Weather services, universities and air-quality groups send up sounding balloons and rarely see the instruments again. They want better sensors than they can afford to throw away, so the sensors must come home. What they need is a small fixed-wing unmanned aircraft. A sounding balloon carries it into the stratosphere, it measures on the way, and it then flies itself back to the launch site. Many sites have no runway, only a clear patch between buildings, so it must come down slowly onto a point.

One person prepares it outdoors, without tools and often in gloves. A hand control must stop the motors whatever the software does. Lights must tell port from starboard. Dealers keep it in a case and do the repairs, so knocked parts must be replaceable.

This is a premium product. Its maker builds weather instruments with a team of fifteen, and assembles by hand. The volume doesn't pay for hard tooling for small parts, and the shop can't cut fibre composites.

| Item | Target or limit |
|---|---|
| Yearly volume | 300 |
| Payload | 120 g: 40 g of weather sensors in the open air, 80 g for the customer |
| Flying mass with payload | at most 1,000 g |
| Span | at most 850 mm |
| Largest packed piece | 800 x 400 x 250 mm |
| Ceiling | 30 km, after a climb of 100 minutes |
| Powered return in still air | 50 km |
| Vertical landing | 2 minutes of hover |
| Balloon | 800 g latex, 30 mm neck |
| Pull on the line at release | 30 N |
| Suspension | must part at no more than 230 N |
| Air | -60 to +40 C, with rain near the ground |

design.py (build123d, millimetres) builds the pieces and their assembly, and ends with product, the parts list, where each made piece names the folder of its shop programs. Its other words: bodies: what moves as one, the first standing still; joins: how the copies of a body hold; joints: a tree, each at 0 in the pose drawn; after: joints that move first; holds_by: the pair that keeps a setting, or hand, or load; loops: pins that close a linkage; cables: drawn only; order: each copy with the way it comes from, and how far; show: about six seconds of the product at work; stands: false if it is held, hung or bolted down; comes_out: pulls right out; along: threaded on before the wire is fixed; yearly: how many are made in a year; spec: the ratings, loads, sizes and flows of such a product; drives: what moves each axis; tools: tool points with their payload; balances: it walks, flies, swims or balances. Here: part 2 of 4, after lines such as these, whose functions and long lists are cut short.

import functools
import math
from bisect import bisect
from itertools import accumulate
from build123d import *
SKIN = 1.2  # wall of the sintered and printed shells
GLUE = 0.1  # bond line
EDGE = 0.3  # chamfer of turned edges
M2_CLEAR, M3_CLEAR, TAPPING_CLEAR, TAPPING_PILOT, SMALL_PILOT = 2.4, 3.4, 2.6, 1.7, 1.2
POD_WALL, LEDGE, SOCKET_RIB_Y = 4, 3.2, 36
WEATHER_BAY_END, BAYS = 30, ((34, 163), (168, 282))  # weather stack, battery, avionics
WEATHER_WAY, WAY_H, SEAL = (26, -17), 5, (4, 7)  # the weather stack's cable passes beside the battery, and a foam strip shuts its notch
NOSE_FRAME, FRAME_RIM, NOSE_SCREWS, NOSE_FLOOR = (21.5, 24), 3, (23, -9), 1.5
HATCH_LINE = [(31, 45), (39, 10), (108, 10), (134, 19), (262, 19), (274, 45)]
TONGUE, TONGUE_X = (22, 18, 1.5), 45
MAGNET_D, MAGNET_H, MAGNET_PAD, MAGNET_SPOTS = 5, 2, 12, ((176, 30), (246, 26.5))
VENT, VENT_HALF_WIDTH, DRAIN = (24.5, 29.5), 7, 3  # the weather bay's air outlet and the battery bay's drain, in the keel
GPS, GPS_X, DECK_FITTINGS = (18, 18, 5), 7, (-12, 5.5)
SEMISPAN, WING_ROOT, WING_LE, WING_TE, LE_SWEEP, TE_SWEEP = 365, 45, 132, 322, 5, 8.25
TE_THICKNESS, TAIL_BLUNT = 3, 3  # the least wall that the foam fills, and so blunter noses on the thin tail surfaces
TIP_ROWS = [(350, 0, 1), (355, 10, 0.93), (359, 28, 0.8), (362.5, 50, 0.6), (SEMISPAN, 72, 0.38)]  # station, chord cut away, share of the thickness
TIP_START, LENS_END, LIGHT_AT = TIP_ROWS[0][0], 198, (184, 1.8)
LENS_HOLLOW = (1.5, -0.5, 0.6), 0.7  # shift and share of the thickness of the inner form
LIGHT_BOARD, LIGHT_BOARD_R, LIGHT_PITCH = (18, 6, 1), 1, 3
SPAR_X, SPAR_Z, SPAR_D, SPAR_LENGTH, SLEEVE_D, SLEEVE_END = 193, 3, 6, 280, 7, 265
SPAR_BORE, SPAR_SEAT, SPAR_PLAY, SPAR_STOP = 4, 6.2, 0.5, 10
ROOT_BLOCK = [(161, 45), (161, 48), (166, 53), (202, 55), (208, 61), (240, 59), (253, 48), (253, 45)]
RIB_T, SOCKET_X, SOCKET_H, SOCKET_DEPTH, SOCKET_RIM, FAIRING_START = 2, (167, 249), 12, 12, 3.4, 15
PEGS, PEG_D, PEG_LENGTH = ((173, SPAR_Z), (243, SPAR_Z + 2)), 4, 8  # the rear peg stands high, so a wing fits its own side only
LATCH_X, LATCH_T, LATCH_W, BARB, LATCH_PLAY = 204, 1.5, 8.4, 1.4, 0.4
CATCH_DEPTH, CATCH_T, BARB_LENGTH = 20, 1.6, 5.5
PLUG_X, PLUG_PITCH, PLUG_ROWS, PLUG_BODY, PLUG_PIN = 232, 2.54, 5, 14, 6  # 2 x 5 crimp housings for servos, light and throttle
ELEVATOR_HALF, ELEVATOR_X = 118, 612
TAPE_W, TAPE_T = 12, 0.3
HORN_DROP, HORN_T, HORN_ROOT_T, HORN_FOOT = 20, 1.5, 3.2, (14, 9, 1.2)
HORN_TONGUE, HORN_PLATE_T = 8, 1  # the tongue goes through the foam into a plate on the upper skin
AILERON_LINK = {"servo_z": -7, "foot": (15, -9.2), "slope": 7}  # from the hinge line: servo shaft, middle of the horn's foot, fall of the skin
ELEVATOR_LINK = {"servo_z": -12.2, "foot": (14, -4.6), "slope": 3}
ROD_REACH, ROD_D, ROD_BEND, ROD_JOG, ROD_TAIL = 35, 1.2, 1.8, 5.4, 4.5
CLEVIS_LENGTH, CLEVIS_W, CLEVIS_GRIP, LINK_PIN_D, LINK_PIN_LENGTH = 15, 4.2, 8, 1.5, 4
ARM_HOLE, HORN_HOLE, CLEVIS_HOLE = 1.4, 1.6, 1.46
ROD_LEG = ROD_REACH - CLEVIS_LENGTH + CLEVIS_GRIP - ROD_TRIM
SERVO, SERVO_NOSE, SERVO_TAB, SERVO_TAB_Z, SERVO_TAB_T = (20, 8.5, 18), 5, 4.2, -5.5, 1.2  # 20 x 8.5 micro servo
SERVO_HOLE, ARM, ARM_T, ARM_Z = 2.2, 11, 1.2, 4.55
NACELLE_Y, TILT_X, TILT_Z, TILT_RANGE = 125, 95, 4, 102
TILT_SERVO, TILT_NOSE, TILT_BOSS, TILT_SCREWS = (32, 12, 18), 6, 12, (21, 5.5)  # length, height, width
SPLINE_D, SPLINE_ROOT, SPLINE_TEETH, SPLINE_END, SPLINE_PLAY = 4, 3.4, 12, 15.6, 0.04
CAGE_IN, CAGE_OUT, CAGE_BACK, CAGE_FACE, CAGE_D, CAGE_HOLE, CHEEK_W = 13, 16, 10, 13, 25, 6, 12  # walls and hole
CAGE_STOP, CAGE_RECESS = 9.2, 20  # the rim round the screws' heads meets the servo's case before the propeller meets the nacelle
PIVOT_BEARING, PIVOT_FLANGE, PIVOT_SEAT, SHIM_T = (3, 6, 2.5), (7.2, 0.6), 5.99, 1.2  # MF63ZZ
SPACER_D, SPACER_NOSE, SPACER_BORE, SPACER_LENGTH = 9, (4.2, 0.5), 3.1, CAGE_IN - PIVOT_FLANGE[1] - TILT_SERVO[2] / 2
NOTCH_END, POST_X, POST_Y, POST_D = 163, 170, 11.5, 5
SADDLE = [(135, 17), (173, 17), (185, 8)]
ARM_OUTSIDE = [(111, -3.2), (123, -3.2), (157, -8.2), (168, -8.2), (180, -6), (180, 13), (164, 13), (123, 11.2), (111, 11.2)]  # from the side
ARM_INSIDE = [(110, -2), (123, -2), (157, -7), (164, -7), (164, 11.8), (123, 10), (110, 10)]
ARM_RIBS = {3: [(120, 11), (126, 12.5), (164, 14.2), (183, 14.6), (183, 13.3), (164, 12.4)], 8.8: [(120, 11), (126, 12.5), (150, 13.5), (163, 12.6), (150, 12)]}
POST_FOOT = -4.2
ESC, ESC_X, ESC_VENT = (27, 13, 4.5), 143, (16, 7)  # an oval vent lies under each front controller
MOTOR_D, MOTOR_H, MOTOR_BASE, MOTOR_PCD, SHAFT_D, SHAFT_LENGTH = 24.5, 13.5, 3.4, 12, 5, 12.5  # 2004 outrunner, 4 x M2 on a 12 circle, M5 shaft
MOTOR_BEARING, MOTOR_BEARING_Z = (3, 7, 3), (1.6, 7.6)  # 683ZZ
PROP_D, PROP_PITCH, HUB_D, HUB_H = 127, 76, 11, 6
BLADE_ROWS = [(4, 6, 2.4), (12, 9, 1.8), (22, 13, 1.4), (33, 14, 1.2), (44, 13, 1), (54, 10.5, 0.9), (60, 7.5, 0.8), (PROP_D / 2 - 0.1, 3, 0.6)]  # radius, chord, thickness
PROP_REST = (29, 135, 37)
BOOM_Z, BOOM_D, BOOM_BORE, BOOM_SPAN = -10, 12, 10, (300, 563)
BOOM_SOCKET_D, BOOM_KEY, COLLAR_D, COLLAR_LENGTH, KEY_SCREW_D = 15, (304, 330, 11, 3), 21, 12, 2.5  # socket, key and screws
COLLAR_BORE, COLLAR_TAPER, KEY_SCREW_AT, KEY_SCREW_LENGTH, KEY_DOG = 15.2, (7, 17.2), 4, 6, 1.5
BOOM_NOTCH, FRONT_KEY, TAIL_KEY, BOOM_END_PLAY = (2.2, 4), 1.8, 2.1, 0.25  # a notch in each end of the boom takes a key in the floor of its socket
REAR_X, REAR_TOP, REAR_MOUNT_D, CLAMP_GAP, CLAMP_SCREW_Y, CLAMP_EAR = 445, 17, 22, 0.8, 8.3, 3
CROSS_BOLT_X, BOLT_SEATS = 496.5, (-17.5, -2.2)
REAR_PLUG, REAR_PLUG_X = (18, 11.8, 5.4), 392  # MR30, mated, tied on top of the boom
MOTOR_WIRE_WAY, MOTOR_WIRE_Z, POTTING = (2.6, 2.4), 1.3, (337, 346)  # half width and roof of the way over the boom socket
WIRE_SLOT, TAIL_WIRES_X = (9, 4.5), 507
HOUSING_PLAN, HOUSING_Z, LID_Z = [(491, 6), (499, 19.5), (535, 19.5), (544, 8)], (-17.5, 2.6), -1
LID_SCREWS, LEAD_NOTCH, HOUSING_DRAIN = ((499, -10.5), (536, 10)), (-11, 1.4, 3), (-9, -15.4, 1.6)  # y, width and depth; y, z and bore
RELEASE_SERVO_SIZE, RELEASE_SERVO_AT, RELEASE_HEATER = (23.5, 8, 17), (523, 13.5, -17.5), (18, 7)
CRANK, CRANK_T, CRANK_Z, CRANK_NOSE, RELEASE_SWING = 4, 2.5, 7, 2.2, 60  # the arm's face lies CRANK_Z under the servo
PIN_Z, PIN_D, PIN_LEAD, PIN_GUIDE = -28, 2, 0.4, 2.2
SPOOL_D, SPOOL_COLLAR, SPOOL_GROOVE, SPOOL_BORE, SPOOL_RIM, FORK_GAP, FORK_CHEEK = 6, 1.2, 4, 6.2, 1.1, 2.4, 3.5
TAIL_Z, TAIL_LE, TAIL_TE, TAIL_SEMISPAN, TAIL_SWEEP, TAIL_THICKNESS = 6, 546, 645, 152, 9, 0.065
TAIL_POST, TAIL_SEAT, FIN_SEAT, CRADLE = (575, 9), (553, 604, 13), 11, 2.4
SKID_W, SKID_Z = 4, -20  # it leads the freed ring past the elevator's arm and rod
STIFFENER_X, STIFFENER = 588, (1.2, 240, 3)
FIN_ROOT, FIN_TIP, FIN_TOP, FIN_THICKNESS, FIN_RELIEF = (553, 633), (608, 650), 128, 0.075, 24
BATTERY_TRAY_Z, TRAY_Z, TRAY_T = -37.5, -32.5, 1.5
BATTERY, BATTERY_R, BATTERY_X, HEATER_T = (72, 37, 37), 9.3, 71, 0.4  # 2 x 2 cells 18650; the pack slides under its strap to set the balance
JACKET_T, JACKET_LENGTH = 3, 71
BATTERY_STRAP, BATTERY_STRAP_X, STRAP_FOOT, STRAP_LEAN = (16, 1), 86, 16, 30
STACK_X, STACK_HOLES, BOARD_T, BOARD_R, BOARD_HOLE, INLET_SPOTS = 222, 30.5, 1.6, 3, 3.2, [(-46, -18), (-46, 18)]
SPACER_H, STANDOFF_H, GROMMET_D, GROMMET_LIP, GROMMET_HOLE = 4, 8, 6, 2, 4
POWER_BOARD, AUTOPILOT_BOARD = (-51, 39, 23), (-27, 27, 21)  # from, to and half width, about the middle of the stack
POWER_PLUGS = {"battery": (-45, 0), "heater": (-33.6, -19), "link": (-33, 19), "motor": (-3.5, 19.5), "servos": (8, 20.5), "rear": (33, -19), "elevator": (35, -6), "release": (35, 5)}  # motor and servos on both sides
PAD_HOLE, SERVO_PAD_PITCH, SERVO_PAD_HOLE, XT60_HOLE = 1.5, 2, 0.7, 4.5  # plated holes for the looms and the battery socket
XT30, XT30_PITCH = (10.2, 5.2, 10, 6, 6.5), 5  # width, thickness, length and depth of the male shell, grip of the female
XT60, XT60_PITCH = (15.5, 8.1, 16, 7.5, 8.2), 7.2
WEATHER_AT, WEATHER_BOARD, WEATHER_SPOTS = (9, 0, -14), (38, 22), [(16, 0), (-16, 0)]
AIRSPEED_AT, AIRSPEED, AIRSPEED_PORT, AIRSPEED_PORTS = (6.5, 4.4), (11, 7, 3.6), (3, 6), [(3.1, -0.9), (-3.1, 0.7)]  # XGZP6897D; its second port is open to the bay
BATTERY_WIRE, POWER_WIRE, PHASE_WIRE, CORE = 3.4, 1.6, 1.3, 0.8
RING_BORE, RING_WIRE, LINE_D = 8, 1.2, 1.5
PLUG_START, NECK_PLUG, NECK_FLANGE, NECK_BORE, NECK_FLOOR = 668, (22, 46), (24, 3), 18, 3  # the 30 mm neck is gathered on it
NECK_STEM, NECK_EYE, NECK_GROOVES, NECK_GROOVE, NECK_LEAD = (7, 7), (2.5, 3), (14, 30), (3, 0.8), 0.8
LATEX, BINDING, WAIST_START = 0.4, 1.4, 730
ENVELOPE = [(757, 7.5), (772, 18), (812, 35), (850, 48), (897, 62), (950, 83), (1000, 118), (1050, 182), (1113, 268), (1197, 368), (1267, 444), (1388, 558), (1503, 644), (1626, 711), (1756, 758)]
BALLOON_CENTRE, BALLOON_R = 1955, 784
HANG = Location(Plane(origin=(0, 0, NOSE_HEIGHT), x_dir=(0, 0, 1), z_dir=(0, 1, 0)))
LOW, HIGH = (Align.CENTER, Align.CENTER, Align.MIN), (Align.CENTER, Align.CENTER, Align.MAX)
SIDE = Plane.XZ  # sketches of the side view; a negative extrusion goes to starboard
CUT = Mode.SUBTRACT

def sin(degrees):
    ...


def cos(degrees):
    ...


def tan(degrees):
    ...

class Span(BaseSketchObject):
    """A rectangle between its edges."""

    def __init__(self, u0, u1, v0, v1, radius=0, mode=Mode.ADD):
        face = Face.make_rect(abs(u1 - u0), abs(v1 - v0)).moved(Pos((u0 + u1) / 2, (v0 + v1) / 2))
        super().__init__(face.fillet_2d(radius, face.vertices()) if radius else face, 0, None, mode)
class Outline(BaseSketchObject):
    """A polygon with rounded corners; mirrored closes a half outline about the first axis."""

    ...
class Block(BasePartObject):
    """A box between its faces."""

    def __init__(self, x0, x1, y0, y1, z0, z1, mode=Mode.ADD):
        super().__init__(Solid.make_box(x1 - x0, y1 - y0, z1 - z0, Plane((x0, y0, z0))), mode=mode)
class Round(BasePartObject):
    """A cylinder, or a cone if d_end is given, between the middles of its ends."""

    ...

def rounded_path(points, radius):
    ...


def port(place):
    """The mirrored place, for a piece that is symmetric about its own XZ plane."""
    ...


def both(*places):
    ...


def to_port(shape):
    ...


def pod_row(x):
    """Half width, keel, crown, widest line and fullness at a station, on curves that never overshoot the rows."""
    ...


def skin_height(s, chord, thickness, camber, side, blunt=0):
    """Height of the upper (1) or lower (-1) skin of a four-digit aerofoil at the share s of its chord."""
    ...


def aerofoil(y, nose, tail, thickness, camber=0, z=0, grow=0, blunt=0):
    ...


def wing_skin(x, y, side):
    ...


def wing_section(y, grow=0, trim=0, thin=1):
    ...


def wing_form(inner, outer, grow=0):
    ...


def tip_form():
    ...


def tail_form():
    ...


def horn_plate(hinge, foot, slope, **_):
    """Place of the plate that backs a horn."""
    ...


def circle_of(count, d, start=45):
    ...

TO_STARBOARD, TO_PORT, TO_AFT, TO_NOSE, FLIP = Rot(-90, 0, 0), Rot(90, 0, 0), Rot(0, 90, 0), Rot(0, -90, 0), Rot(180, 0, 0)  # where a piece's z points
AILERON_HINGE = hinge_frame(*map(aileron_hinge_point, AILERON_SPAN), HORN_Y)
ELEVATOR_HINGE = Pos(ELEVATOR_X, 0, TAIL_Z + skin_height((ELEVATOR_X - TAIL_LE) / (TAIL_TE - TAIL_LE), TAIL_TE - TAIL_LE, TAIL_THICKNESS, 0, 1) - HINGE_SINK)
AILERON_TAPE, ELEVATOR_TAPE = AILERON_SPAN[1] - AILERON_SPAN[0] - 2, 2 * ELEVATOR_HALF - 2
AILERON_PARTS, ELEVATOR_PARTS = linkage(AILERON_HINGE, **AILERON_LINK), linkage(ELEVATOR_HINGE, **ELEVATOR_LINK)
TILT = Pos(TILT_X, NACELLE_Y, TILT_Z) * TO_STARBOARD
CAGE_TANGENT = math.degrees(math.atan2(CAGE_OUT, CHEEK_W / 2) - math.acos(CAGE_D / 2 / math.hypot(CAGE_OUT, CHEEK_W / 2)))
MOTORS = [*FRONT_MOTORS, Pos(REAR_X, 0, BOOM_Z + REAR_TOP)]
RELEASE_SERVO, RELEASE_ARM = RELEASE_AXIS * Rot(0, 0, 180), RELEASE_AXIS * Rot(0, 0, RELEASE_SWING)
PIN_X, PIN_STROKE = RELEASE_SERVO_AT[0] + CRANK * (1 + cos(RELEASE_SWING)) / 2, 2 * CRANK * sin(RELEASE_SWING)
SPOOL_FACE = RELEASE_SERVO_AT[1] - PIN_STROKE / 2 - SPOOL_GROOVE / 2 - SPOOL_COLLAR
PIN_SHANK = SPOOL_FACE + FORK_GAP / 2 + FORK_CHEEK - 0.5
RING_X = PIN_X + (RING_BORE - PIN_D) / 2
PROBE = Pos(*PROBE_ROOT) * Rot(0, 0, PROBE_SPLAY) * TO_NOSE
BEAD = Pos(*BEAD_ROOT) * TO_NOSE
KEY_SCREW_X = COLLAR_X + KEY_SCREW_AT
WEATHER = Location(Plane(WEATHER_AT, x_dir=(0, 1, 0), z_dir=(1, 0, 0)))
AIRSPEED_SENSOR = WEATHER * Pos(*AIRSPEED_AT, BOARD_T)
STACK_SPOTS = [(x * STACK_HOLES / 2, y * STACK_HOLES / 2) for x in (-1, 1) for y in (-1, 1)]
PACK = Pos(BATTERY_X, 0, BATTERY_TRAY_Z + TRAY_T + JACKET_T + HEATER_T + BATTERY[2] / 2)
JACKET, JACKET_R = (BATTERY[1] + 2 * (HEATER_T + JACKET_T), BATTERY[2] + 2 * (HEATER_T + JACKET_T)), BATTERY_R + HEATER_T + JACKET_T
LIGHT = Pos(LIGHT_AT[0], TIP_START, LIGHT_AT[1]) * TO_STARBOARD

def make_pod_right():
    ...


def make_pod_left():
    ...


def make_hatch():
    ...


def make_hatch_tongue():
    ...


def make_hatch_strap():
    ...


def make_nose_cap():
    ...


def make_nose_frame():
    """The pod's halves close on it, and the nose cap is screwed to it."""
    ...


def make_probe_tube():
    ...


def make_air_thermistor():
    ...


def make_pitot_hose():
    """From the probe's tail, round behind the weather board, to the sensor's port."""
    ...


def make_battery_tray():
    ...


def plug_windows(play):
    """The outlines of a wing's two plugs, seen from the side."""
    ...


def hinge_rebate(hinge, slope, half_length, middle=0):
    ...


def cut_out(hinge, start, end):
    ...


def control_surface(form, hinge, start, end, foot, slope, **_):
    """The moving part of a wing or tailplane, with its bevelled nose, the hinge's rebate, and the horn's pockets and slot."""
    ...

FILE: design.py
@functools.cache
def make_root_block_right():
    catch = WING_ROOT - CATCH_DEPTH - LATCH_PLAY
    with BuildPart() as block:
        with BuildSketch():
            Outline(ROOT_BLOCK)
        extrude(amount=25, both=True)
        add(wing_form(WING_ROOT - 5, WING_ROOT + 25, SKIN - 0.2), mode=Mode.INTERSECT)
        add(wing_form(WING_ROOT + RIB_T, WING_ROOT + 30), mode=CUT)
        for x, z in PEGS:
            Round((x, WING_ROOT, z), (x, WING_ROOT - PEG_LENGTH + 1, z), PEG_D)
            Round((x, WING_ROOT - PEG_LENGTH + 1, z), (x, WING_ROOT - PEG_LENGTH, z), PEG_D, PEG_D - 1.2)
        with BuildSketch(Plane.XY.offset(SPAR_Z)):  # latch, with a shallow lead-in; a finger frees it from the open hatch
            Outline([(LATCH_X, WING_ROOT), (LATCH_X, catch), (LATCH_X + BARB + 0.1, catch), (LATCH_X + BARB + 0.1, catch - 0.8),
                     (LATCH_X - 0.4, catch - BARB_LENGTH), (LATCH_X - LATCH_T, catch - BARB_LENGTH), (LATCH_X - LATCH_T, WING_ROOT)])
        extrude(amount=LATCH_W / 2, both=True)
        with BuildSketch(SIDE.offset(-WING_ROOT)):
            with Locations((SPAR_X, SPAR_Z)):
                Circle(SPAR_SEAT / 2)
            add(plug_windows(GLUE))
        extrude(amount=-RIB_T, mode=CUT)
    return block.part


def make_root_block_left():
    return to_port(make_root_block_right())


@functools.cache
def make_lens_right():
    with BuildPart() as hollow:
        with Locations(LENS_HOLLOW[0]):
            add(Solid.make_loft([wing_section(y, trim=trim, thin=thin * LENS_HOLLOW[1]) for y, trim, thin in TIP_ROWS[:-1]]))
        Block(0, LENS_END - SKIN, 0, 400, -20, 20, mode=Mode.INTERSECT)
    with BuildPart() as lens:
        add(tip_form())
        Block(0, LENS_END, 0, 400, -20, 20, mode=Mode.INTERSECT)
        add(hollow.part, mode=CUT)
        with BuildSketch(Plane(LIGHT)):
            RectangleRounded(LIGHT_BOARD[0] + 0.6, LIGHT_BOARD[1] + 0.6, 1)
        extrude(amount=4, mode=CUT)
    return lens.part


def make_lens_left():
    return to_port(make_lens_right())


def horn(foot, slope, **_):
    """Built about the hinge line. Its blade thickens from the eye to the foot."""
    x, z = foot
    with BuildPart() as part:
        with BuildSketch(SIDE):
            with Locations((0, -HORN_DROP)):
                Circle(2.2)
            Outline([(x - HORN_FOOT[0] / 2 + 1, z - HORN_FOOT[2]), (-1.2, 1.6 - HORN_DROP), (1.2, -1.8 - HORN_DROP), (x + HORN_FOOT[0] / 2 - 1, z - HORN_FOOT[2])])
            with Locations((0, -HORN_DROP)):
                Circle(HORN_HOLE / 2, mode=CUT)
        extrude(amount=HORN_ROOT_T, both=True)
        with BuildSketch(Plane.YZ):
            Outline([(side * t / 2, level) for side in (1, -1) for t, level in ((HORN_T, -HORN_DROP - 3), (HORN_T, 2.6 - HORN_DROP), (HORN_ROOT_T, z))[::side]])
        extrude(amount=30, both=True, mode=Mode.INTERSECT)
        with BuildSketch(Plane.XY.offset(z)):
            with Locations((x, 0)):
                RectangleRounded(*HORN_FOOT[:2], 1.5)
        extrude(amount=-HORN_FOOT[2])
        Block(x - HORN_TONGUE / 2, x + HORN_TONGUE / 2, -HORN_T / 2, HORN_T / 2, z, HORN_PLATE_T + 0.5 - x * tan(slope))
    return part.part


def make_aileron_horn():
    return horn(**AILERON_LINK)


def make_elevator_horn():
    return horn(**ELEVATOR_LINK)


def make_horn_plate():
    with BuildPart() as plate:
        with BuildSketch():
            RectangleRounded(*HORN_FOOT[:2], 1.5)
            Rectangle(HORN_TONGUE + 0.6, HORN_T + 0.2, mode=CUT)
        extrude(amount=HORN_PLATE_T)
    return plate.part


def make_clevis():
    with BuildPart() as clevis:
        with BuildSketch(SIDE):
            Circle(2.1)
            Outline([(0, 2.1), (CLEVIS_GRIP - CLEVIS_LENGTH, 2.1), (-CLEVIS_LENGTH, 1.6)], mirrored=True)
            Circle(CLEVIS_HOLE / 2, mode=CUT)
        extrude(amount=CLEVIS_W / 2, both=True)
        Block(-4.5, 3, -HORN_T / 2 - 0.25, HORN_T / 2 + 0.25, -3, 3, mode=CUT)
        Round((-CLEVIS_LENGTH, 0, 0), (CLEVIS_GRIP - CLEVIS_LENGTH, 0, 0), ROD_D, mode=CUT)
    return clevis.part


def make_pushrod():
    with BuildPart() as rod:
        path = rounded_path([(ROD_LEG, 0, 0), (0, 0, 0), (0, 0, ROD_JOG), (-ROD_TAIL, 0, ROD_JOG)], ROD_BEND)
        with BuildSketch(Plane.YZ.offset(ROD_LEG)):
            Circle(ROD_D / 2)
        sweep(path=path)
    return rod.part


# ---------------------------------------------------------------- nacelles

def nacelle_shell(side):
    """The upper (1) or lower (-1) half: a saddle on the wing, and the arm that runs forward to the tilt servo."""
    half, middle = TILT_SERVO[2] / 2 + GLUE, SIDE.offset(-NACELLE_Y)
    posts = [(POST_X, NACELLE_Y + y) for y in (-POST_Y, POST_Y)]
    with BuildPart() as shell:
        with BuildSketch(Plane((0, NACELLE_Y, 0))):
            Outline(SADDLE, 4, mirrored=True)
        extrude(amount=25, both=True)
        add(wing_form(NACELLE_Y - 25, NACELLE_Y + 25, SKIN), mode=Mode.INTERSECT)
        with BuildSketch(middle):
            Outline(ARM_OUTSIDE)
        extrude(amount=half + SKIN, both=True)
        add(wing_form(NACELLE_Y - 30, NACELLE_Y + 30), mode=CUT)
        with BuildSketch(middle):
            Outline(ARM_INSIDE)
        extrude(amount=half, both=True, mode=CUT)
        split(bisect_by=Plane.XY, keep=Keep.TOP if side > 0 else Keep.BOTTOM)
        with Locations([(TILT_X + TILT_SCREWS[0], NACELLE_Y + y, TILT_Z) for y in (-TILT_SCREWS[1], TILT_SCREWS[1])]):
            Cylinder(M2_CLEAR / 2, 20, mode=CUT)
        if side > 0:
            for y, outline in ARM_RIBS.items():
                with BuildSketch(middle.offset(y), middle.offset(-y)):
                    Outline(outline)
                extrude(amount=0.5, both=True)
            for x, y in posts:
                Round((x, y, POST_FOOT), (x, y, wing_skin(x, y, 1) + SKIN / 2), POST_D)
                Round((x, y, POST_FOOT), (x, y, POST_FOOT + 9), TAPPING_PILOT, mode=CUT)
        else:
            for x, y in posts:
                Round((x, y, ARM_OUTSIDE[2][1]), (x, y, POST_FOOT), POST_D)
                Round((x, y, -10), (x, y, 0), TAPPING_CLEAR, mode=CUT)
            with BuildSketch():  # the motor's wires leave by the slot, and the vent bares the controller to the slipstream
                Span(ARM_INSIDE[1][0] - 3.5, ARM_INSIDE[1][0] + 7, NACELLE_Y - 2.2, NACELLE_Y + 2.2, 2)
                with Locations((ESC_X, NACELLE_Y)):
                    SlotOverall(*ESC_VENT)
            extrude(amount=-10, mode=CUT)
    return shell.part


def make_nacelle_top_right():
    return nacelle_shell(1)


def make_nacelle_top_left():
    return to_port(nacelle_shell(1))


def make_nacelle_bottom_right():
    return nacelle_shell(-1)


def make_nacelle_bottom_left():
    return to_port(nacelle_shell(-1))


def spline_outline(play=0):
    return [((d + play) / 2 * cos(angle), (d + play) / 2 * sin(angle)) for k in range(SPLINE_TEETH)
            for d, angle in ((SPLINE_D, 360 * k / SPLINE_TEETH), (SPLINE_ROOT, 360 * (k + 0.5) / SPLINE_TEETH))]


def make_motor_cage():
    """z is the tilt axis, with the spline at +z; the thrust line is -x."""
    touch = (CAGE_D / 2 * cos(CAGE_TANGENT), CAGE_D / 2 * sin(CAGE_TANGENT))
    with BuildPart() as cage:
        with BuildSketch(Plane.YZ.offset(-CAGE_FACE)):
            Circle(CAGE_D / 2)
            Outline([(-touch[0], touch[1]), (-CHEEK_W / 2, CAGE_OUT), (CHEEK_W / 2, CAGE_OUT), touch], mirrored=True)
            Circle(CAGE_HOLE / 2, mode=CUT)
            with Locations(circle_of(4, MOTOR_PCD)):
                Circle(M2_CLEAR / 2, mode=CUT)
        extrude(amount=CAGE_FACE - CAGE_STOP)
        Round((-CAGE_BACK, 0, 0), (-CAGE_STOP, 0, 0), CAGE_RECESS, mode=CUT)
        with BuildSketch(Plane.XY.offset(CAGE_IN), Plane.XY.offset(-CAGE_OUT)):
            Span(-CAGE_STOP, 0, -CHEEK_W / 2, CHEEK_W / 2)
            Circle(CHEEK_W / 2)
        extrude(amount=CAGE_OUT - CAGE_IN)
        Round((0, 0, -CAGE_OUT), (0, 0, -CAGE_IN), PIVOT_SEAT, mode=CUT)
        with BuildSketch(Plane.XY.offset(CAGE_IN)):
            Outline(spline_outline())
        extrude(amount=CAGE_OUT - CAGE_IN, mode=CUT)
    return cage.part


def make_pivot_spacer():
    with BuildPart() as spacer:
        Cylinder(SPACER_D / 2, SPACER_LENGTH - SPACER_NOSE[1], align=LOW)
        chamfer(spacer.edges().group_by(Axis.Z)[-1], EDGE)
        Cylinder(SPACER_NOSE[0] / 2, SPACER_LENGTH, align=LOW)  # bears on the inner ring only
        Hole(SPACER_BORE / 2)
    return spacer.part


# ---------------------------------------------------------------- boom and tail

def make_rear_mount():
    with BuildPart() as mount:
        Round((0, 0, CLAMP_GAP / 2), (0, 0, REAR_TOP), REAR_MOUNT_D)
        Round((-15, 0, 0), (15, 0, 0), BOOM_D, mode=CUT)
        with BuildSketch(Plane.YZ):  # window under the motor
            Span(-6.5, 6.5, BOOM_D / 2 + 1.5, REAR_TOP - 3, 1.5)
        extrude(amount=15, both=True, mode=CUT)
        with Locations((0, 0, REAR_TOP)):
            Cylinder(CAGE_HOLE / 2, 3, align=HIGH, mode=CUT)
        for x, y in circle_of(4, MOTOR_PCD):
            Round((x, y, 0), (x, y, REAR_TOP - 3), 4.2, mode=CUT)
            Round((x, y, 0), (x, y, REAR_TOP), M2_CLEAR, mode=CUT)
        for y in (-CLAMP_SCREW_Y, CLAMP_SCREW_Y):
            Round((0, y, 0), (0, y, 8), TAPPING_PILOT, mode=CUT)
    return mount.part


def make_rear_mount_cap():
    seat = -CLAMP_GAP / 2 - CLAMP_EAR
    with BuildPart() as cap:
        with BuildSketch(Plane.YZ):
            Circle(BOOM_D / 2 + 1.6)
            Span(-REAR_MOUNT_D / 2, REAR_MOUNT_D / 2, seat, 0)
            Circle(BOOM_D / 2, mode=CUT)
        extrude(amount=15, both=True)
        Round((0, 0, -10), (0, 0, -CLAMP_GAP / 2), REAR_MOUNT_D, mode=Mode.INTERSECT)
        for y in (-CLAMP_SCREW_Y, CLAMP_SCREW_Y):
            Round((0, y, -10), (0, y, seat), 4.6, mode=CUT)
            Round((0, y, -10), (0, y, 0), TAPPING_CLEAR, mode=CUT)
    return cap.part


def housing_form(wall=0):
    low, high = HOUSING_Z
    with BuildPart() as form:
        with BuildSketch(Plane.XY.offset(low + wall)):
            Outline(HOUSING_PLAN, 6, mirrored=True)
            if wall:
                offset(amount=-wall)
        extrude(amount=high - low - 2 * wall)
        fillet(form.edges().group_by(Axis.Z)[-1], 3 - wall)
        fillet(form.edges().group_by(Axis.Z)[0], 2 - wall)
    return form.part


def servo_holes(size):
    return -SERVO_NOSE - SERVO_HOLE, size[0] - SERVO_NOSE + SERVO_HOLE


def wire_slot():
    with BuildSketch() as slot:
        with Locations((TAIL_WIRES_X, 0)):
            RectangleRounded(*WIRE_SLOT, 2)
    return slot.sketch


def make_release_housing():
    low, (length, width, _), side = HOUSING_Z[0], RELEASE_SERVO_SIZE, HOUSING_PLAN[1][1]
    start, end, cheek = HOUSING_PLAN[0][0], HOUSING_PLAN[-1][0], SPOOL_BORE / 2 + SKIN
    with BuildPart() as housing:
        add(housing_form())
        add(housing_form(SKIN), mode=CUT)
        split(bisect_by=Plane.XY.offset(LID_Z), keep=Keep.BOTTOM)
        Round((start + 0.5, 0, BOOM_Z), (end - 0.5, 0, BOOM_Z), BOOM_D + 2.6)
        Round((CROSS_BOLT_X, 0, low), (CROSS_BOLT_X, 0, BOLT_SEATS[1]), 6)
        with BuildSketch(SIDE.offset(-SPOOL_FACE)):  # fork: the pin lies in double shear
            Span(PIN_X - cheek, PIN_X + cheek, PIN_Z, low + SKIN)
            with Locations((PIN_X, PIN_Z)):
                Circle(cheek)
                Circle(PIN_GUIDE / 2, mode=CUT)
        extrude(amount=SPOOL_FACE + FORK_GAP / 2 + FORK_CHEEK)
        Block(PIN_X - 5, PIN_X + 5, -FORK_GAP / 2, FORK_GAP / 2, PIN_Z - 5, low - 3, mode=CUT)
        with BuildSketch(SIDE.offset(0.5 - SPOOL_FACE)):  # the spool runs in this trough, which keeps the drawn pin from cocking
            with Locations((PIN_X, PIN_Z)):
                Circle(cheek)
                Circle(SPOOL_BORE / 2, mode=CUT)
            Span(PIN_X - cheek, PIN_X + cheek, PIN_Z + SPOOL_RIM, low, mode=CUT)
            Span(PIN_X + cheek - 0.8, PIN_X + cheek + 0.4, PIN_Z - 1.8, low + SKIN / 2)
        extrude(amount=SPOOL_FACE - side + 1.5)
        with Locations(RELEASE_SERVO):  # posts under the servo's tabs, and the window that it drops through
            for hole in servo_holes(RELEASE_SERVO_SIZE):
                Round((hole, 0, 0), (hole, 0, SERVO_TAB_Z + SERVO_TAB_T), 4.6)
                Round((hole, 0, 0), (hole, 0, SERVO_TAB_Z), SMALL_PILOT, mode=CUT)
            Block(-SERVO_NOSE - 0.2, length - SERVO_NOSE + 0.2, -width / 2 - 0.2, width / 2 + 0.2, SERVO_TAB_Z, 0, mode=CUT)
        with Locations(RELEASE_ARM):
            Round((CRANK, 0, 0), (CRANK, 0, SERVO_TAB_Z), 2 * CRANK_NOSE + 0.8, mode=CUT)
        for spot in LID_SCREWS:
            Round((*spot, low + 0.5), (*spot, HOUSING_Z[1] - SKIN), 4)
            Round((*spot, HOUSING_Z[1]), (*spot, HOUSING_Z[1] - 7), SMALL_PILOT, mode=CUT)
        Round((start - 1, 0, BOOM_Z), (end + 1, 0, BOOM_Z), BOOM_D + 0.2, mode=CUT)
        Round((CROSS_BOLT_X, 0, low), (CROSS_BOLT_X, 0, BOLT_SEATS[1]), M2_CLEAR, mode=CUT)
        Round((CROSS_BOLT_X, 0, BOLT_SEATS[1]), (CROSS_BOLT_X, 0, HOUSING_Z[1]), 4.4, mode=CUT)
        with BuildSketch(Plane.XY.offset(BOOM_Z)):
            add(wire_slot())
        extrude(amount=BOOM_D, mode=CUT)
        y, wide, deep = LEAD_NOTCH
        Block(end - 6, end, y - wide / 2, y + wide / 2, LID_Z - deep, LID_Z, mode=CUT)  # the elevator servo's lead leaves here
        y, z, d = HOUSING_DRAIN
        for way in (1, -1):  # the lowest points as the aircraft hangs
            Round((start - 1, way * y, z), (start + 4.5, way * y, z), d, mode=CUT)
    return housing.part


def make_release_lid():
    with BuildPart() as lid:
        add(housing_form())
        add(housing_form(SKIN), mode=CUT)
        split(bisect_by=Plane.XY.offset(LID_Z), keep=Keep.TOP)
        with Locations([(*spot, HOUSING_Z[1]) for spot in LID_SCREWS]):
            Hole(1)
    return lid.part


def make_release_pin():
    """The head of the servo's crank screw runs in the groove of the spool."""
    with BuildPart() as pin:
        Cylinder(PIN_D / 2, PIN_SHANK, align=HIGH)
        chamfer(pin.edges().group_by(Axis.Z)[0], PIN_LEAD)
        Cylinder(SPOOL_D / 2, 2 * SPOOL_COLLAR + SPOOL_GROOVE, align=LOW)
        with BuildSketch(Plane.XY.offset(SPOOL_COLLAR)):
            Circle(SPOOL_D)
            Circle(PIN_D / 2, mode=CUT)
        extrude(amount=SPOOL_GROOVE, mode=CUT)
    return pin.part


def make_tail_mount():
    start, end, half = TAIL_SEAT
    length, width, depth = SERVO
    floor = ELEVATOR_PARTS["servo"].position.Z + width / 2
    with BuildPart() as mount:
        with BuildSketch(Plane.XY.offset(floor)):  # saddle
            Outline([(start, 6), (start + 10, half), (end - 6, half), (end, 7)], 3, mirrored=True)
        extrude(amount=TAIL_Z - 1 - floor)
        with BuildSketch(SIDE):  # pedestal on the boom's end
            Outline([(start - 7, BOOM_Z), (start - 7, BOOM_Z + 6), (start + 1, floor + 1), (BOOM_SPAN[1] + SKIN, floor + 1), (BOOM_SPAN[1] + SKIN, BOOM_Z)])
        extrude(amount=4, both=True)
        Round((start - 7, 0, BOOM_Z), (BOOM_SPAN[1] + SKIN, 0, BOOM_Z), BOOM_D + 2.8)
        with BuildSketch(SIDE):  # skid
            Outline([(start - 7, BOOM_Z), (start - 7, BOOM_Z - BOOM_D / 2), (BOOM_SPAN[1] + SKIN, SKID_Z), (BOOM_SPAN[1] + SKIN, BOOM_Z)])
        extrude(amount=SKID_W / 2, both=True)
        with BuildSketch(SIDE.offset(-BOOM_D / 2 - 0.2)):  # web
            Outline([(BOOM_SPAN[1] - 5, floor + 1), (BOOM_SPAN[1] - 5, BOOM_Z), (BOOM_SPAN[1], BOOM_Z), (BOOM_SPAN[1] + 3, floor - 7), (end - 4, floor - 1), (end - 4, floor + 1)])
        extrude(amount=-SKIN)
        with Locations(ELEVATOR_PARTS["servo"]):  # cradle, open below, with slots for the servo's tabs and lead
            Block(-SERVO_NOSE - CRADLE, length - SERVO_NOSE + CRADLE, -width / 2 - SKIN, width / 2, -depth - CRADLE, -2)
            Block(-SERVO_NOSE - GLUE, length - SERVO_NOSE + GLUE, -width / 2, width, -depth - GLUE, 0, mode=CUT)
            Block(-SERVO_NOSE - SERVO_TAB - 0.3, length - SERVO_NOSE + SERVO_TAB + 0.3, -width / 2, width, SERVO_TAB_Z - 0.2, SERVO_TAB_Z + SERVO_TAB_T + 0.2, mode=CUT)
            Block(-SERVO_NOSE - CRADLE, 0, -1.5, width, -depth + 1.5, -depth + 4.5, mode=CUT)
        add(tail_form(), mode=CUT)
        Round((start - 8, 0, BOOM_Z), (BOOM_SPAN[1], 0, BOOM_Z), BOOM_D + 0.2, mode=CUT)
        Block(BOOM_SPAN[1] - BOOM_NOTCH[1] + 0.3, BOOM_SPAN[1], -TAIL_KEY / 2, TAIL_KEY / 2, BOOM_Z - BOOM_D / 2 - 0.5, BOOM_Z - BOOM_BORE / 2 + 0.5)
        for y in (-TAIL_POST[1], TAIL_POST[1]):
            Round((TAIL_POST[0], y, floor), (TAIL_POST[0], y, FIN_SEAT - SKIN), POST_D)
            Round((TAIL_POST[0], y, FIN_SEAT - SKIN), (TAIL_POST[0], y, floor + 2), TAPPING_PILOT, mode=CUT)
    return mount.part


def make_tailplane():
    with BuildPart() as tail:
        add(tail_form())
        add(cut_out(ELEVATOR_HINGE, -ELEVATOR_HALF, ELEVATOR_HALF), mode=CUT)
        add(hinge_rebate(ELEVATOR_HINGE, ELEVATOR_LINK["slope"], ELEVATOR_TAPE / 2 + 1), mode=CUT)
        with Locations((STIFFENER_X, 0, TAIL_Z)):
            Box(STIFFENER[0] + GLUE, STIFFENER[1] + 1, 10, align=LOW, mode=CUT)
        with Locations([(TAIL_POST[0], y, TAIL_Z) for y in (-TAIL_POST[1], TAIL_POST[1])]):
            Cylinder(POST_D / 2 + GLUE, 20, mode=CUT)
    return tail.part


def make_elevator():
    return control_surface(tail_form(), ELEVATOR_HINGE, -ELEVATOR_HALF, ELEVATOR_HALF, **ELEVATOR_LINK)


def make_fin():
    """Its height lies along y."""
    height, heel = FIN_TOP - FIN_SEAT, ELEVATOR_X - TAPE_W / 2 - 1
    with BuildPart() as fin:
        add(Solid.make_loft([aerofoil(y, *chord, FIN_THICKNESS, blunt=TAIL_BLUNT) for y, chord in ((0, FIN_ROOT), (height, FIN_TIP))], ruled=True))
        with BuildSketch():  # room for the elevator
            Outline([(heel, 0), (heel + 50, 50 * tan(FIN_RELIEF)), (heel + 50, -5), (heel, -5)])
        extrude(amount=10, both=True, mode=CUT)
    return fin.part


def make_fin_foot():
    start, end, half = TAIL_SEAT
    cheek = skin_height(0.32, FIN_ROOT[1] - FIN_ROOT[0], FIN_THICKNESS, 0, 1) + GLUE
    with BuildPart() as foot:
        with BuildSketch(Plane.XY.offset(FIN_SEAT)):
            Outline([(start, 4), (start + 14, half), (start + 30, half), (end, 6)], 3, mirrored=True)
        extrude(amount=TAIL_Z + 1 - FIN_SEAT)
        add(tail_form(), mode=CUT)
        with BuildSketch(SIDE.offset(cheek), SIDE.offset(-cheek - SKIN)):
            Outline([(start + 8, FIN_SEAT), (start + 14, FIN_SEAT + 7), (end - 12, FIN_SEAT + 7), (end - 6, FIN_SEAT)])
        extrude(amount=SKIN)
        for y in (-TAIL_POST[1], TAIL_POST[1]):
            Round((TAIL_POST[0], y, TAIL_Z), (TAIL_POST[0], y, FIN_SEAT - SKIN), POST_D + 0.4, mode=CUT)
            Round((TAIL_POST[0], y, TAIL_Z), (TAIL_POST[0], y, FIN_SEAT), TAPPING_CLEAR, mode=CUT)
    return foot.part


def make_neck_plug():
    with BuildPart() as plug:
        Cylinder(NECK_PLUG[0] / 2, NECK_PLUG[1], align=LOW)
        chamfer(plug.edges().group_by(Axis.Z)[-1], NECK_LEAD)
        Cylinder(NECK_FLANGE[0] / 2, NECK_FLANGE[1], align=LOW)
        with BuildSketch(*(Plane.XY.offset(z) for z in NECK_GROOVES)):  # the binding draws the neck into these
            Circle(NECK_PLUG[0])
            Circle(NECK_PLUG[0] / 2 - NECK_GROOVE[1], mode=CUT)
        extrude(amount=NECK_GROOVE[0], mode=CUT)
        Round((0, 0, NECK_FLOOR), (0, 0, NECK_PLUG[1]), NECK_BORE, mode=CUT)
        Cylinder(NECK_STEM[0] / 2, NECK_STEM[1], align=HIGH)
        Round((0, -NECK_STEM[0], -NECK_EYE[1]), (0, NECK_STEM[0], -NECK_EYE[1]), NECK_EYE[0], mode=CUT)
    return plug.part


def make_battery_jacket():
    with BuildPart() as jacket:
        with BuildSketch(Plane.YZ):
            RectangleRounded(*JACKET, JACKET_R)
            RectangleRounded(JACKET[0] - 2 * JACKET_T, JACKET[1] - 2 * JACKET_T, JACKET_R - JACKET_T, mode=CUT)
        extrude(amount=JACKET_LENGTH / 2, both=True)
    return jacket.part


# ---------------------------------------------------------------- bare boards

def board(start, end, half, thickness, holes=(), d=BOARD_HOLE, radius=BOARD_R):
    with BuildPart() as part:
        with BuildSketch():
            Span(start, end, -half, half, radius)
            if holes:
                with Locations(holes):
                    Circle(d / 2, mode=CUT)
        extrude(amount=thickness)
    return part.part

def make_power_board():
    with BuildPart() as power:
        add(board(*POWER_BOARD, BOARD_T, STACK_SPOTS + INLET_SPOTS))
        for side in (1, -1):
            with Locations((POWER_PLUGS["motor"][0], side * POWER_PLUGS["motor"][1])), GridLocations(XT30_PITCH, 0, 2, 1):
                Hole(PAD_HOLE / 2)
            with Locations((POWER_PLUGS["servos"][0], side * POWER_PLUGS["servos"][1])), GridLocations(SERVO_PAD_PITCH, 0, 6, 1):
                Hole(SERVO_PAD_HOLE / 2)
        with Locations(POWER_PLUGS["rear"]), GridLocations(XT30_PITCH, 0, 2, 1):
            Hole(PAD_HOLE / 2)
        with Locations(POWER_PLUGS["battery"]), GridLocations(0, XT60_PITCH, 1, 2):
            Hole(XT60_HOLE / 2)
    return power.part


def make_autopilot_board():
    return board(*AUTOPILOT_BOARD, BOARD_T, STACK_SPOTS, GROMMET_HOLE)


def make_weather_board():
    length, width = WEATHER_BOARD
    return board(-length / 2, length / 2, width / 2, BOARD_T, WEATHER_SPOTS, M2_CLEAR)


def make_light_board():
    return board(-LIGHT_BOARD[0] / 2, LIGHT_BOARD[0] / 2, LIGHT_BOARD[1] / 2, LIGHT_BOARD[2], radius=LIGHT_BOARD_R)


# ---------------------------------------------------------------- bought units

def make_servo_case(size=SERVO):
    length, width, depth = size
    with BuildPart() as case:
        Block(-SERVO_NOSE, length - SERVO_NOSE, -width / 2, width / 2, -depth, 0)
        fillet(case.edges().filter_by(Axis.Z), 0.8)
        with BuildSketch(Plane.XY.offset(SERVO_TAB_Z)):
            Span(-SERVO_NOSE - SERVO_TAB, length - SERVO_NOSE + SERVO_TAB, -width / 2 + 1, width / 2 - 1, 1)
            with Locations([(x, 0) for x in servo_holes(size)]):
                Circle(0.95, mode=CUT)
        extrude(amount=SERVO_TAB_T)
        Cylinder(width / 2 - 0.25, 2, align=LOW)
        Round((0, 0, -4), (0, 0, 2), 3.9, mode=CUT)
    return case.part


def make_servo_arm():
    """The output shaft with the arm that is splined and screwed to it."""
    with BuildPart() as arm:
        Round((0, 0, -4), (0, 0, 2.1), 3.8)
        Round((0, 0, 2.1), (0, 0, ARM_Z), 6)
        with BuildSketch(Plane.XY.offset(ARM_Z)):
            Circle(3)
            Outline([(0, 2.8), (ARM, ARM_HOLE / 2 + 1.2)], mirrored=True)
            with Locations((ARM, 0)):
                Circle(ARM_HOLE / 2 + 1.25)
                Circle(ARM_HOLE / 2, mode=CUT)
        extrude(amount=ARM_T / 2, both=True)
        Round((0, 0, ARM_Z), (0, 0, ARM_Z + ARM_T / 2 + 0.8), 3.4)
    return arm.part


def make_release_arm():
    """The output shaft with its short metal arm, which is tapped M2."""
    with BuildPart() as arm:
        Round((0, 0, -4), (0, 0, 2.1), 3.8)
        Round((0, 0, 2.1), (0, 0, CRANK_Z), 5.6)
        with BuildSketch(Plane.XY.offset(CRANK_Z)):
            Span(0, CRANK, -CRANK_NOSE, CRANK_NOSE)
            with Locations((CRANK, 0)):
                Circle(CRANK_NOSE)
                Circle(1, mode=CUT)
        extrude(amount=-CRANK_T)
    return arm.part


def inline_plug(length, width, height):
    with BuildPart() as plug:
        Block(-length / 2, length / 4, -width / 2, width / 2, 0, height)
        Block(length / 4, length / 2, 0.6 - width / 2, width / 2 - 0.6, 0.3, height - 0.3)
    return plug.part


def make_tilt_servo_case():
    length, height, width = TILT_SERVO
    with BuildPart() as case:
        with BuildSketch():
            Span(0, length - TILT_NOSE, -height / 2, height / 2)
            Circle(height / 2)
        extrude(amount=width / 2, both=True)
        Round((0, 0, 0), (0, 0, TILT_BOSS), height - 1)
        Round((8, 0, 0), (8, 0, TILT_BOSS - 1), height - 4)
        Round((0, 0, 4), (0, 0, TILT_BOSS), SPLINE_D + 0.1, mode=CUT)
        Round((0, 0, -width / 2), (0, 0, -width / 2 + 6.5), 3, mode=CUT)
        for z in (-TILT_SCREWS[1], TILT_SCREWS[1]):
            Round((TILT_SCREWS[0], -height / 2, z), (TILT_SCREWS[0], height / 2, z), 2, mode=CUT)
    return case.part


def make_tilt_servo_output():
    with BuildPart() as shaft:
        Round((0, 0, 4), (0, 0, TILT_BOSS + 0.1), SPLINE_D)
        Round((0, 0, TILT_BOSS + 0.1), (0, 0, CAGE_IN), 5.5)
        with BuildSketch(Plane.XY.offset(CAGE_IN)):
            Outline(spline_outline(-SPLINE_PLAY))
        extrude(amount=SPLINE_END - CAGE_IN)
        Round((0, 0, SPLINE_END), (0, 0, SPLINE_END - 6), 2.5, mode=CUT)
    return shaft.part


def make_motor_base():
    bore, outside, width = MOTOR_BEARING
    with BuildPart() as base:
        with BuildSketch():
            Circle(MOTOR_PCD / 2)
            SlotOverall(MOTOR_PCD + 6, 5, 45)
            SlotOverall(MOTOR_PCD + 6, 5, -45)
            Span(-10, 10, -2, 2, 1)  # wire exit
            with Locations(circle_of(4, MOTOR_PCD)):
                Circle(1, mode=CUT)
        extrude(amount=MOTOR_BASE)
        Cylinder(outside / 2 + 1, MOTOR_BEARING_Z[1] + width, align=LOW)
        Hole(outside / 2 - 0.6)
        Round((0, 0, 0), (0, 0, MOTOR_BEARING_Z[0] + width), outside, mode=CUT)
        Round((0, 0, MOTOR_BEARING_Z[1]), (0, 0, MOTOR_H), outside, mode=CUT)
    return base.part


def make_motor_stator():
    """Twelve wound teeth, 20 across and 4 high."""
    with BuildPart() as stator:
        with BuildSketch(Plane.XY.offset(5.5)):
            Circle(10)
            with PolarLocations(10, 12, 15):
                Rectangle(8.6, 1, mode=CUT)
        extrude(amount=4)
        with BuildSketch(Plane.XY.offset(4.5)):
            with PolarLocations(7.4, 12):
                Rectangle(3.2, 2.2)
        extrude(amount=6)
        Hole(MOTOR_BEARING[1] / 2 + 1)
    return stator.part


def make_motor_bell():
    with BuildPart() as bell:
        Round((0, 0, MOTOR_BASE + 0.8), (0, 0, MOTOR_H), MOTOR_D)
        chamfer(bell.edges().group_by(Axis.Z)[-1], 1.2)
        Round((0, 0, 0), (0, 0, MOTOR_H - 2), 20.5, mode=CUT)
        with PolarLocations(7.8, 6):
            Cylinder(2.3, 2 * MOTOR_H, mode=CUT)
        Round((0, 0, 0.6), (0, 0, MOTOR_H), MOTOR_BEARING[0] - 0.04)
        Round((0, 0, 0.8), (0, 0, MOTOR_BEARING_Z[0] - 0.05), 4.2)  # circlip
        Round((0, 0, MOTOR_BEARING_Z[1] + MOTOR_BEARING[2] + 0.05), (0, 0, MOTOR_H), 4.2)
        Round((0, 0, MOTOR_H), (0, 0, MOTOR_H + SHAFT_LENGTH), SHAFT_D)
    return bell.part


def ring(bore, outside, height):
    with BuildPart() as part:
        Cylinder(outside / 2, height, align=LOW)
        Hole(bore / 2)
    return part.part


def make_pivot_bearing_outer():
    with BuildPart() as outer:
        Cylinder(PIVOT_BEARING[1] / 2, PIVOT_BEARING[2], align=LOW)
        Cylinder(PIVOT_FLANGE[0] / 2, PIVOT_FLANGE[1], align=LOW)
        Hole(2.2)
    return outer.part


def make_propeller_clockwise():
    """Seen from the front."""
    sections = []
    for radius, chord, thickness in BLADE_ROWS:
        angle = min(math.degrees(math.atan2(PROP_PITCH, 2 * math.pi * radius)), 32)
        sections.append(Wire([Edge.make_ellipse(chord / 2, thickness / 2, Plane((radius, 0, HUB_H / 2), (0, cos(angle), -sin(angle)), (1, 0, 0)))]))
    with BuildPart() as prop:
        Cylinder(HUB_D / 2, HUB_H, align=LOW)
        with PolarLocations(0, 2):
            add(Solid.make_loft(sections))
        Hole(SHAFT_D / 2 + 0.02)
    return prop.part


def make_propeller_anticlockwise():
    return to_port(make_propeller_clockwise())


def make_speed_controller():
    with BuildPart() as esc:
        Box(*ESC, align=LOW)
        fillet(esc.edges().filter_by(Axis.X), 1.4)
    return esc.part


def module(length, width, height, radius=1):
    with BuildPart() as part:
        Box(length, width, height, align=LOW)
        fillet(part.edges().filter_by(Axis.Z), radius)
    return part.part


def make_satellite_receiver():
    with BuildPart() as receiver:
        Box(*GPS[:2], 1.6, align=LOW)
        Box(GPS[0] - 3, GPS[1] - 3, GPS[2], align=LOW)  # patch aerial
    return receiver.part


def make_aerial():
    with BuildPart() as aerial:
        Round((0, 0, -6), (0, 0, 4), 4)
        Round((0, 0, 4), (0, 0, 52), 2.6, 2)
    return aerial.part


def make_arming_switch():
    with BuildPart() as switch:
        Round((0, 0, -8), (0, 0, 0.5), 6)
        Round((0, 0, 0.5), (0, 0, 2.5), 3.5)
    return switch.part


def make_wing_plug():
    with BuildPart() as plug:
        Box(PLUG_ROWS * PLUG_PITCH, 2 * PLUG_PITCH, PLUG_BODY, align=HIGH)
        with GridLocations(PLUG_PITCH, PLUG_PITCH, PLUG_ROWS, 2):
            Box(0.64, 0.64, PLUG_PIN, align=LOW)
    return plug.part


def make_wing_receptacle():
    with BuildPart() as receptacle:
        Box(PLUG_ROWS * PLUG_PITCH, 2 * PLUG_PITCH, PLUG_BODY, align=LOW)
        with GridLocations(PLUG_PITCH, PLUG_PITCH, PLUG_ROWS, 2):
            Box(0.7, 0.7, PLUG_PIN + 0.5, align=LOW, mode=CUT)
    return receptacle.part


def make_airspeed_sensor():
    with BuildPart() as sensor:
        Box(*AIRSPEED, align=LOW)
        with Locations([(*at, AIRSPEED[2]) for at in AIRSPEED_PORTS]):
            Cylinder(AIRSPEED_PORT[0] / 2, AIRSPEED_PORT[1], align=LOW)
            Cylinder(0.45, AIRSPEED_PORT[1], align=LOW, mode=CUT)
    return sensor.part


def make_grommet():
    """Its waist fills the board's hole, so that the board touches no metal."""
    with BuildPart() as grommet:
        Round((0, 0, -GROMMET_LIP), (0, 0, 0), GROMMET_D)
        Round((0, 0, 0), (0, 0, BOARD_T), GROMMET_HOLE)
        Round((0, 0, BOARD_T), (0, 0, BOARD_T + GROMMET_LIP), GROMMET_D, GROMMET_HOLE + 0.8)
        Hole(1.52)
    return grommet.part


def make_standoff():
    with BuildPart() as standoff:
        with BuildSketch():
            RegularPolygon(5.5 / 2, 6, major_radius=False)
            Circle(1.5, mode=CUT)
        extrude(amount=STANDOFF_H)
    return standoff.part


def make_battery():
    with BuildPart() as pack:
        Box(*BATTERY)
        fillet(pack.edges().filter_by(Axis.X), BATTERY_R)
    return pack.part


def band(width, height, radius, thickness, length):
    with BuildPart() as part:
        with BuildSketch(Plane.YZ):
            RectangleRounded(width + 2 * thickness, height + 2 * thickness, radius + thickness)
            RectangleRounded(width, height, radius, mode=CUT)
        extrude(amount=length / 2, both=True)
    return part.part


def make_battery_strap():
    """Round the jacket, and down through the tray's slots."""
    half, top, foot = JACKET[0] / 2, JACKET[1] / 2, -JACKET[1] / 2 - TRAY_T
    knee = foot + (half - STRAP_FOOT) / tan(STRAP_LEAN)
    with BuildSketch(Plane.YZ) as inside:
        Outline([(STRAP_FOOT, foot), (half, knee), (half, top), (-half, top), (-half, knee), (-STRAP_FOOT, foot)])
        fillet(inside.vertices().group_by(Axis.Y)[-1], JACKET_R)
    with BuildPart() as strap:
        with BuildSketch(Plane.YZ):
            add(inside.sketch_local)
            offset(amount=BATTERY_STRAP[1])
            add(inside.sketch_local, mode=CUT)
        extrude(amount=BATTERY_STRAP[0] / 2, both=True)
    return strap.part


def make_boom():
    with BuildPart() as boom:
        Round((BOOM_SPAN[0], 0, 0), (BOOM_SPAN[1], 0, 0), BOOM_D)
        Round((BOOM_SPAN[0], 0, 0), (BOOM_SPAN[1], 0, 0), BOOM_BORE, mode=CUT)
        Round((KEY_SCREW_X, -10, 0), (KEY_SCREW_X, 10, 0), KEY_DOG + 0.1, mode=CUT)
        Round((CROSS_BOLT_X, 0, -10), (CROSS_BOLT_X, 0, 10), 2.1, mode=CUT)
        with Locations([(x, 0, 0) for x in BOOM_SPAN]):
            Box(2 * BOOM_NOTCH[1], BOOM_NOTCH[0], BOOM_D, align=HIGH, mode=CUT)
        with BuildSketch():
            add(wire_slot())
        extrude(amount=10, mode=CUT)
    return boom.part


def make_boom_seal():
    """Shuts the boom's slot round the tail's wires, so that no rain runs down to the boards."""
    with BuildPart() as seal:
        with BuildSketch():
            add(wire_slot())
            with Locations((TAIL_WIRES_X, 0)):
                Rectangle(5 * CORE, 2 * CORE, mode=CUT)
        extrude(amount=BOOM_D / 2)
        Round((BOOM_SPAN[0], 0, 0), (BOOM_SPAN[1], 0, 0), BOOM_BORE, mode=CUT)
    return seal.part


def make_cable_tie():
    with BuildPart() as tie:
        for grow, mode in ((0.8, Mode.ADD), (0, CUT)):
            with BuildSketch(Plane.YZ):
                Circle(BOOM_D / 2 + grow)
                Span(-BOOM_D / 2 - grow, BOOM_D / 2 + grow, 0, BOOM_D / 2 + REAR_PLUG[2] + grow)
            extrude(amount=1.25, both=True, mode=mode)
    return tie.part


def make_wire_potting():
    """Keeps out the rain that runs down the rear motor's wires."""
    half, roof = MOTOR_WIRE_WAY
    with BuildPart() as potting:
        with BuildSketch(Plane.YZ.offset(POTTING[0])):
            Span(-half, half, BOOM_Z, roof)
            with Locations((0, BOOM_Z)):
                Circle(BOOM_SOCKET_D / 2, mode=CUT)
            with Locations((0, MOTOR_WIRE_Z)):
                SlotOverall(3 * PHASE_WIRE, PHASE_WIRE, mode=CUT)
        extrude(amount=POTTING[1] - POTTING[0])
    return potting.part


def xt_outline(width, thickness, inset=0):
    """The two cut corners key the plug, and mark its minus pole."""
    x, y, cut = width / 2 - inset, thickness / 2 - inset, thickness / 4
    return Outline([(-x, y - cut), (cut - x, y), (x, y)], mirrored=True)


def xt_male(width, thickness, length, depth, _):
    """Its mouth lies on z = 0."""
    with BuildPart() as male:
        with BuildSketch():
            xt_outline(width, thickness)
        extrude(amount=-length)
        with BuildSketch():
            xt_outline(width, thickness, 0.6)
        extrude(amount=-depth, mode=CUT)
    return male.part


def xt_female(width, thickness, _, depth, grip):
    with BuildPart() as female:
        with BuildSketch():
            xt_outline(width, thickness)
        extrude(amount=grip)
        with BuildSketch():
            xt_outline(width, thickness, 0.6)
        extrude(amount=0.2 - depth)
    return female.part


def strip(width, length, thickness):
    with BuildPart() as part:
        Box(width, length, thickness)
    return part.part


def make_line_ring():
    with BuildPart() as part:
        Torus((RING_BORE + RING_WIRE) / 2, RING_WIRE / 2)
    return part.part


def make_line():
    """An eye through the ring, and a knotted loop through the neck plug's stem."""
    eye, radius = 2.2, LINE_D / 2 - 0.05
    centre = RING_X + RING_BORE / 2 - LINE_D / 2 + eye
    top, side = PLUG_START - NECK_EYE[1] - NECK_EYE[0] / 2 + radius + 0.02, NECK_STEM[0] / 2 + LINE_D
    knot = top - 2 * side
    loop = rounded_path([(knot, 0.9), (top - side, side), (top, side), (top, -side), (top - side, -side), (knot, -0.9)], LINE_D)
    with BuildPart() as line:
        with BuildSketch(Plane(loop @ 0, z_dir=loop % 0)):
            Circle(radius)
        sweep(path=loop)
        with Locations((knot, 0, 0)):
            Sphere(eye)
        Round((centre + eye, 0, 0), (knot, 0, 0), 2 * radius)
        with Locations((centre, 0, 0)):
            Torus(eye, LINE_D / 2, rotation=(0, 0, 90))
    return line.part


def neck_line(grow):
    radius = NECK_PLUG[0] / 2 + grow
    return [(PLUG_START + NECK_FLANGE[1], radius), (PLUG_START + NECK_PLUG[1], radius), (WAIST_START, ENVELOPE[0][1] + grow), (ENVELOPE[0][0], ENVELOPE[0][1] + grow)]


def make_balloon():
    dome = [(BALLOON_CENTRE + BALLOON_R * sin(a), BALLOON_R * cos(a)) for a in range(0, 91, 15)]
    curve = Edge.make_spline([Vector(*p) for p in ENVELOPE + dome])
    steps = [(k / 56) ** 1.25 for k in range(1, 56)]
    inside = [curve @ t for t in steps]
    outside = [curve @ t + Vector(-(curve % t).Y, (curve % t).X) * LATEX for t in steps]
    top = BALLOON_CENTRE + BALLOON_R
    with BuildPart() as balloon:
        with BuildSketch():
            Outline([*neck_line(0), *((p.X, p.Y) for p in inside), (top, 0), (top + LATEX, 0), *((p.X, p.Y) for p in outside[::-1]), *neck_line(LATEX)[::-1]])
        revolve(axis=Axis.X)
    return balloon.part


def make_neck_binding():
    with BuildPart() as binding:
        with BuildSketch():
            Outline([*neck_line(LATEX), *neck_line(LATEX + BINDING)[::-1]])
        revolve(axis=Axis.X)
    return binding.part


# ---------------------------------------------------------------- standard parts

def socket_screw(d, length, head, height, key, crown=0.15):
    with BuildPart() as screw:
        Cylinder(head / 2, height, align=LOW)
        chamfer(screw.edges().group_by(Axis.Z)[-1], crown)
        Cylinder(d / 2, length, align=HIGH)
        with BuildSketch(Plane.XY.offset(height)):
            RegularPolygon(key / 2, 6, major_radius=False)
        extrude(amount=-0.55 * height, mode=CUT)
    return screw.part


def cap_screw(length):
    return socket_screw(2, length, 3.8, 2, 1.5)


def button_screw(length):
    return socket_screw(3, length, 5.7, 1.65, 2, 1.2)


def tapping_screw(d, length):
    head, height = 1.9 * d, 0.83 * d
    with BuildPart() as screw:
        Cylinder(head / 2, height, align=LOW)
        fillet(screw.edges().group_by(Axis.Z)[-1], 0.45 * height)
        Cylinder(d / 2, length - 0.8 * d, align=HIGH)
        Round((0, 0, 0.8 * d - length), (0, 0, -length), d, 0.4)
        with Locations((0, 0, height)), PolarLocations(0, 2, angular_range=180):
            Box(d, 0.2 * d, height / 2, align=HIGH, mode=CUT)
    return screw.part


def make_key_screw():
    """Its dog keys the boom, and its shoulder clamps it."""
    with BuildPart() as screw:
        Cylinder(KEY_SCREW_D / 2, KEY_SCREW_LENGTH - KEY_DOG, align=HIGH)
        Cylinder(KEY_DOG / 2, KEY_SCREW_LENGTH, align=HIGH)
        chamfer(screw.edges().group_by(Axis.Z)[0], EDGE)
        with BuildSketch():
            RegularPolygon(0.65, 6, major_radius=False)
        extrude(amount=-2, mode=CUT)
    return screw.part


def lock_nut(d, flats, body, height):
    with BuildPart() as nut:
        with BuildSketch():
            RegularPolygon(flats / 2, 6, major_radius=False)
        extrude(amount=body)
        Cylinder(0.47 * flats, height, align=LOW)
        Hole(d / 2)
    return nut.part


def disc(d, height):
    with BuildPart() as part:
        Cylinder(d / 2, height, align=LOW)
        chamfer(part.edges().filter_by(GeomType.CIRCLE), 0.15)
    return part.part


def hung(piece, *places):
    return [HANG * place * piece for place in places]


LINKS = [*({name: place(at) for name, at in AILERON_PARTS.items()} for place in (Location, port)), ELEVATOR_PARTS]  # starboard, port, elevator
HORN_PLATES = [*both(horn_plate(AILERON_HINGE, **AILERON_LINK)), horn_plate(ELEVATOR_HINGE, **ELEVATOR_LINK)]
BOOM_AXIS, LINE_AXIS = Pos(0, 0, BOOM_Z), Pos(0, 0, PIN_Z)
ROTORS = [motor * Pos(0, 0, MOTOR_H) * Rot(0, 0, rest) for motor, rest in zip(MOTORS, PROP_REST)]
BEARING_SEAT = TILT * Pos(0, 0, -CAGE_IN + PIVOT_FLANGE[1]) * FLIP

if __name__ == "__main__":
    assembly = Compound(children=[
        HANG * make_pod_right(),  # Pod right-1
        HANG * make_pod_left(),  # Pod left-1
        HANG * make_hatch(),  # Hatch-1
        HANG * Pos(TONGUE_X, 0, HATCH_LINE[1][1] - TONGUE[2]) * make_hatch_tongue(),  # Hatch tongue-1
        *hung(disc(MAGNET_D, MAGNET_H), *(Pos(x, side * y, HATCH_LINE[3][1] + z) for z in (-MAGNET_H, 0) for side in (1, -1) for x, y in MAGNET_SPOTS)),  # Hatch magnet
        HANG * make_hatch_strap(),  # Hatch strap-1
        HANG * make_nose_frame(),  # Nose frame-1
        HANG * make_nose_cap(),  # Nose cap-1
        *hung(tapping_screw(2.2, 6.5), *both(Pos(NOSE_FRAME[0] - NOSE_FLOOR, *NOSE_SCREWS) * TO_NOSE)),  # Nose screw
        HANG * Pos((WEATHER_BAY_END + BAYS[0][0]) / 2, 0.5, WEATHER_WAY[1]) * strip(SEAL[0], 2 * WEATHER_WAY[0], SEAL[1]),  # Bulkhead seal-1
        HANG * Pos(BAYS[0][0] + DRAIN / 2, 0, pod_row(BAYS[0][0])[1] + POD_WALL / 2) * strip(DRAIN, DRAIN, DRAIN),  # Drain wick-1
        HANG * PROBE * make_probe_tube(),  # Probe tube-1
        HANG * BEAD * make_air_thermistor(),  # Air thermistor-1
        HANG * WEATHER * make_weather_board(),  # Weather board-1
        HANG * AIRSPEED_SENSOR * make_airspeed_sensor(),  # Airspeed sensor-1
        HANG * make_pitot_hose(),  # Pitot hose-1
        *hung(tapping_screw(2.2, 6.5), *(WEATHER * Pos(x, y, BOARD_T) for x, y in WEATHER_SPOTS)),  # Weather board screw
        HANG * Pos(0, 0, BATTERY_TRAY_Z) * make_battery_tray(),  # Battery tray-1
        HANG * PACK * make_battery(),  # Battery-1
        HANG * PACK * band(*BATTERY[1:], BATTERY_R, HEATER_T, JACKET_LENGTH),  # Battery heater-1
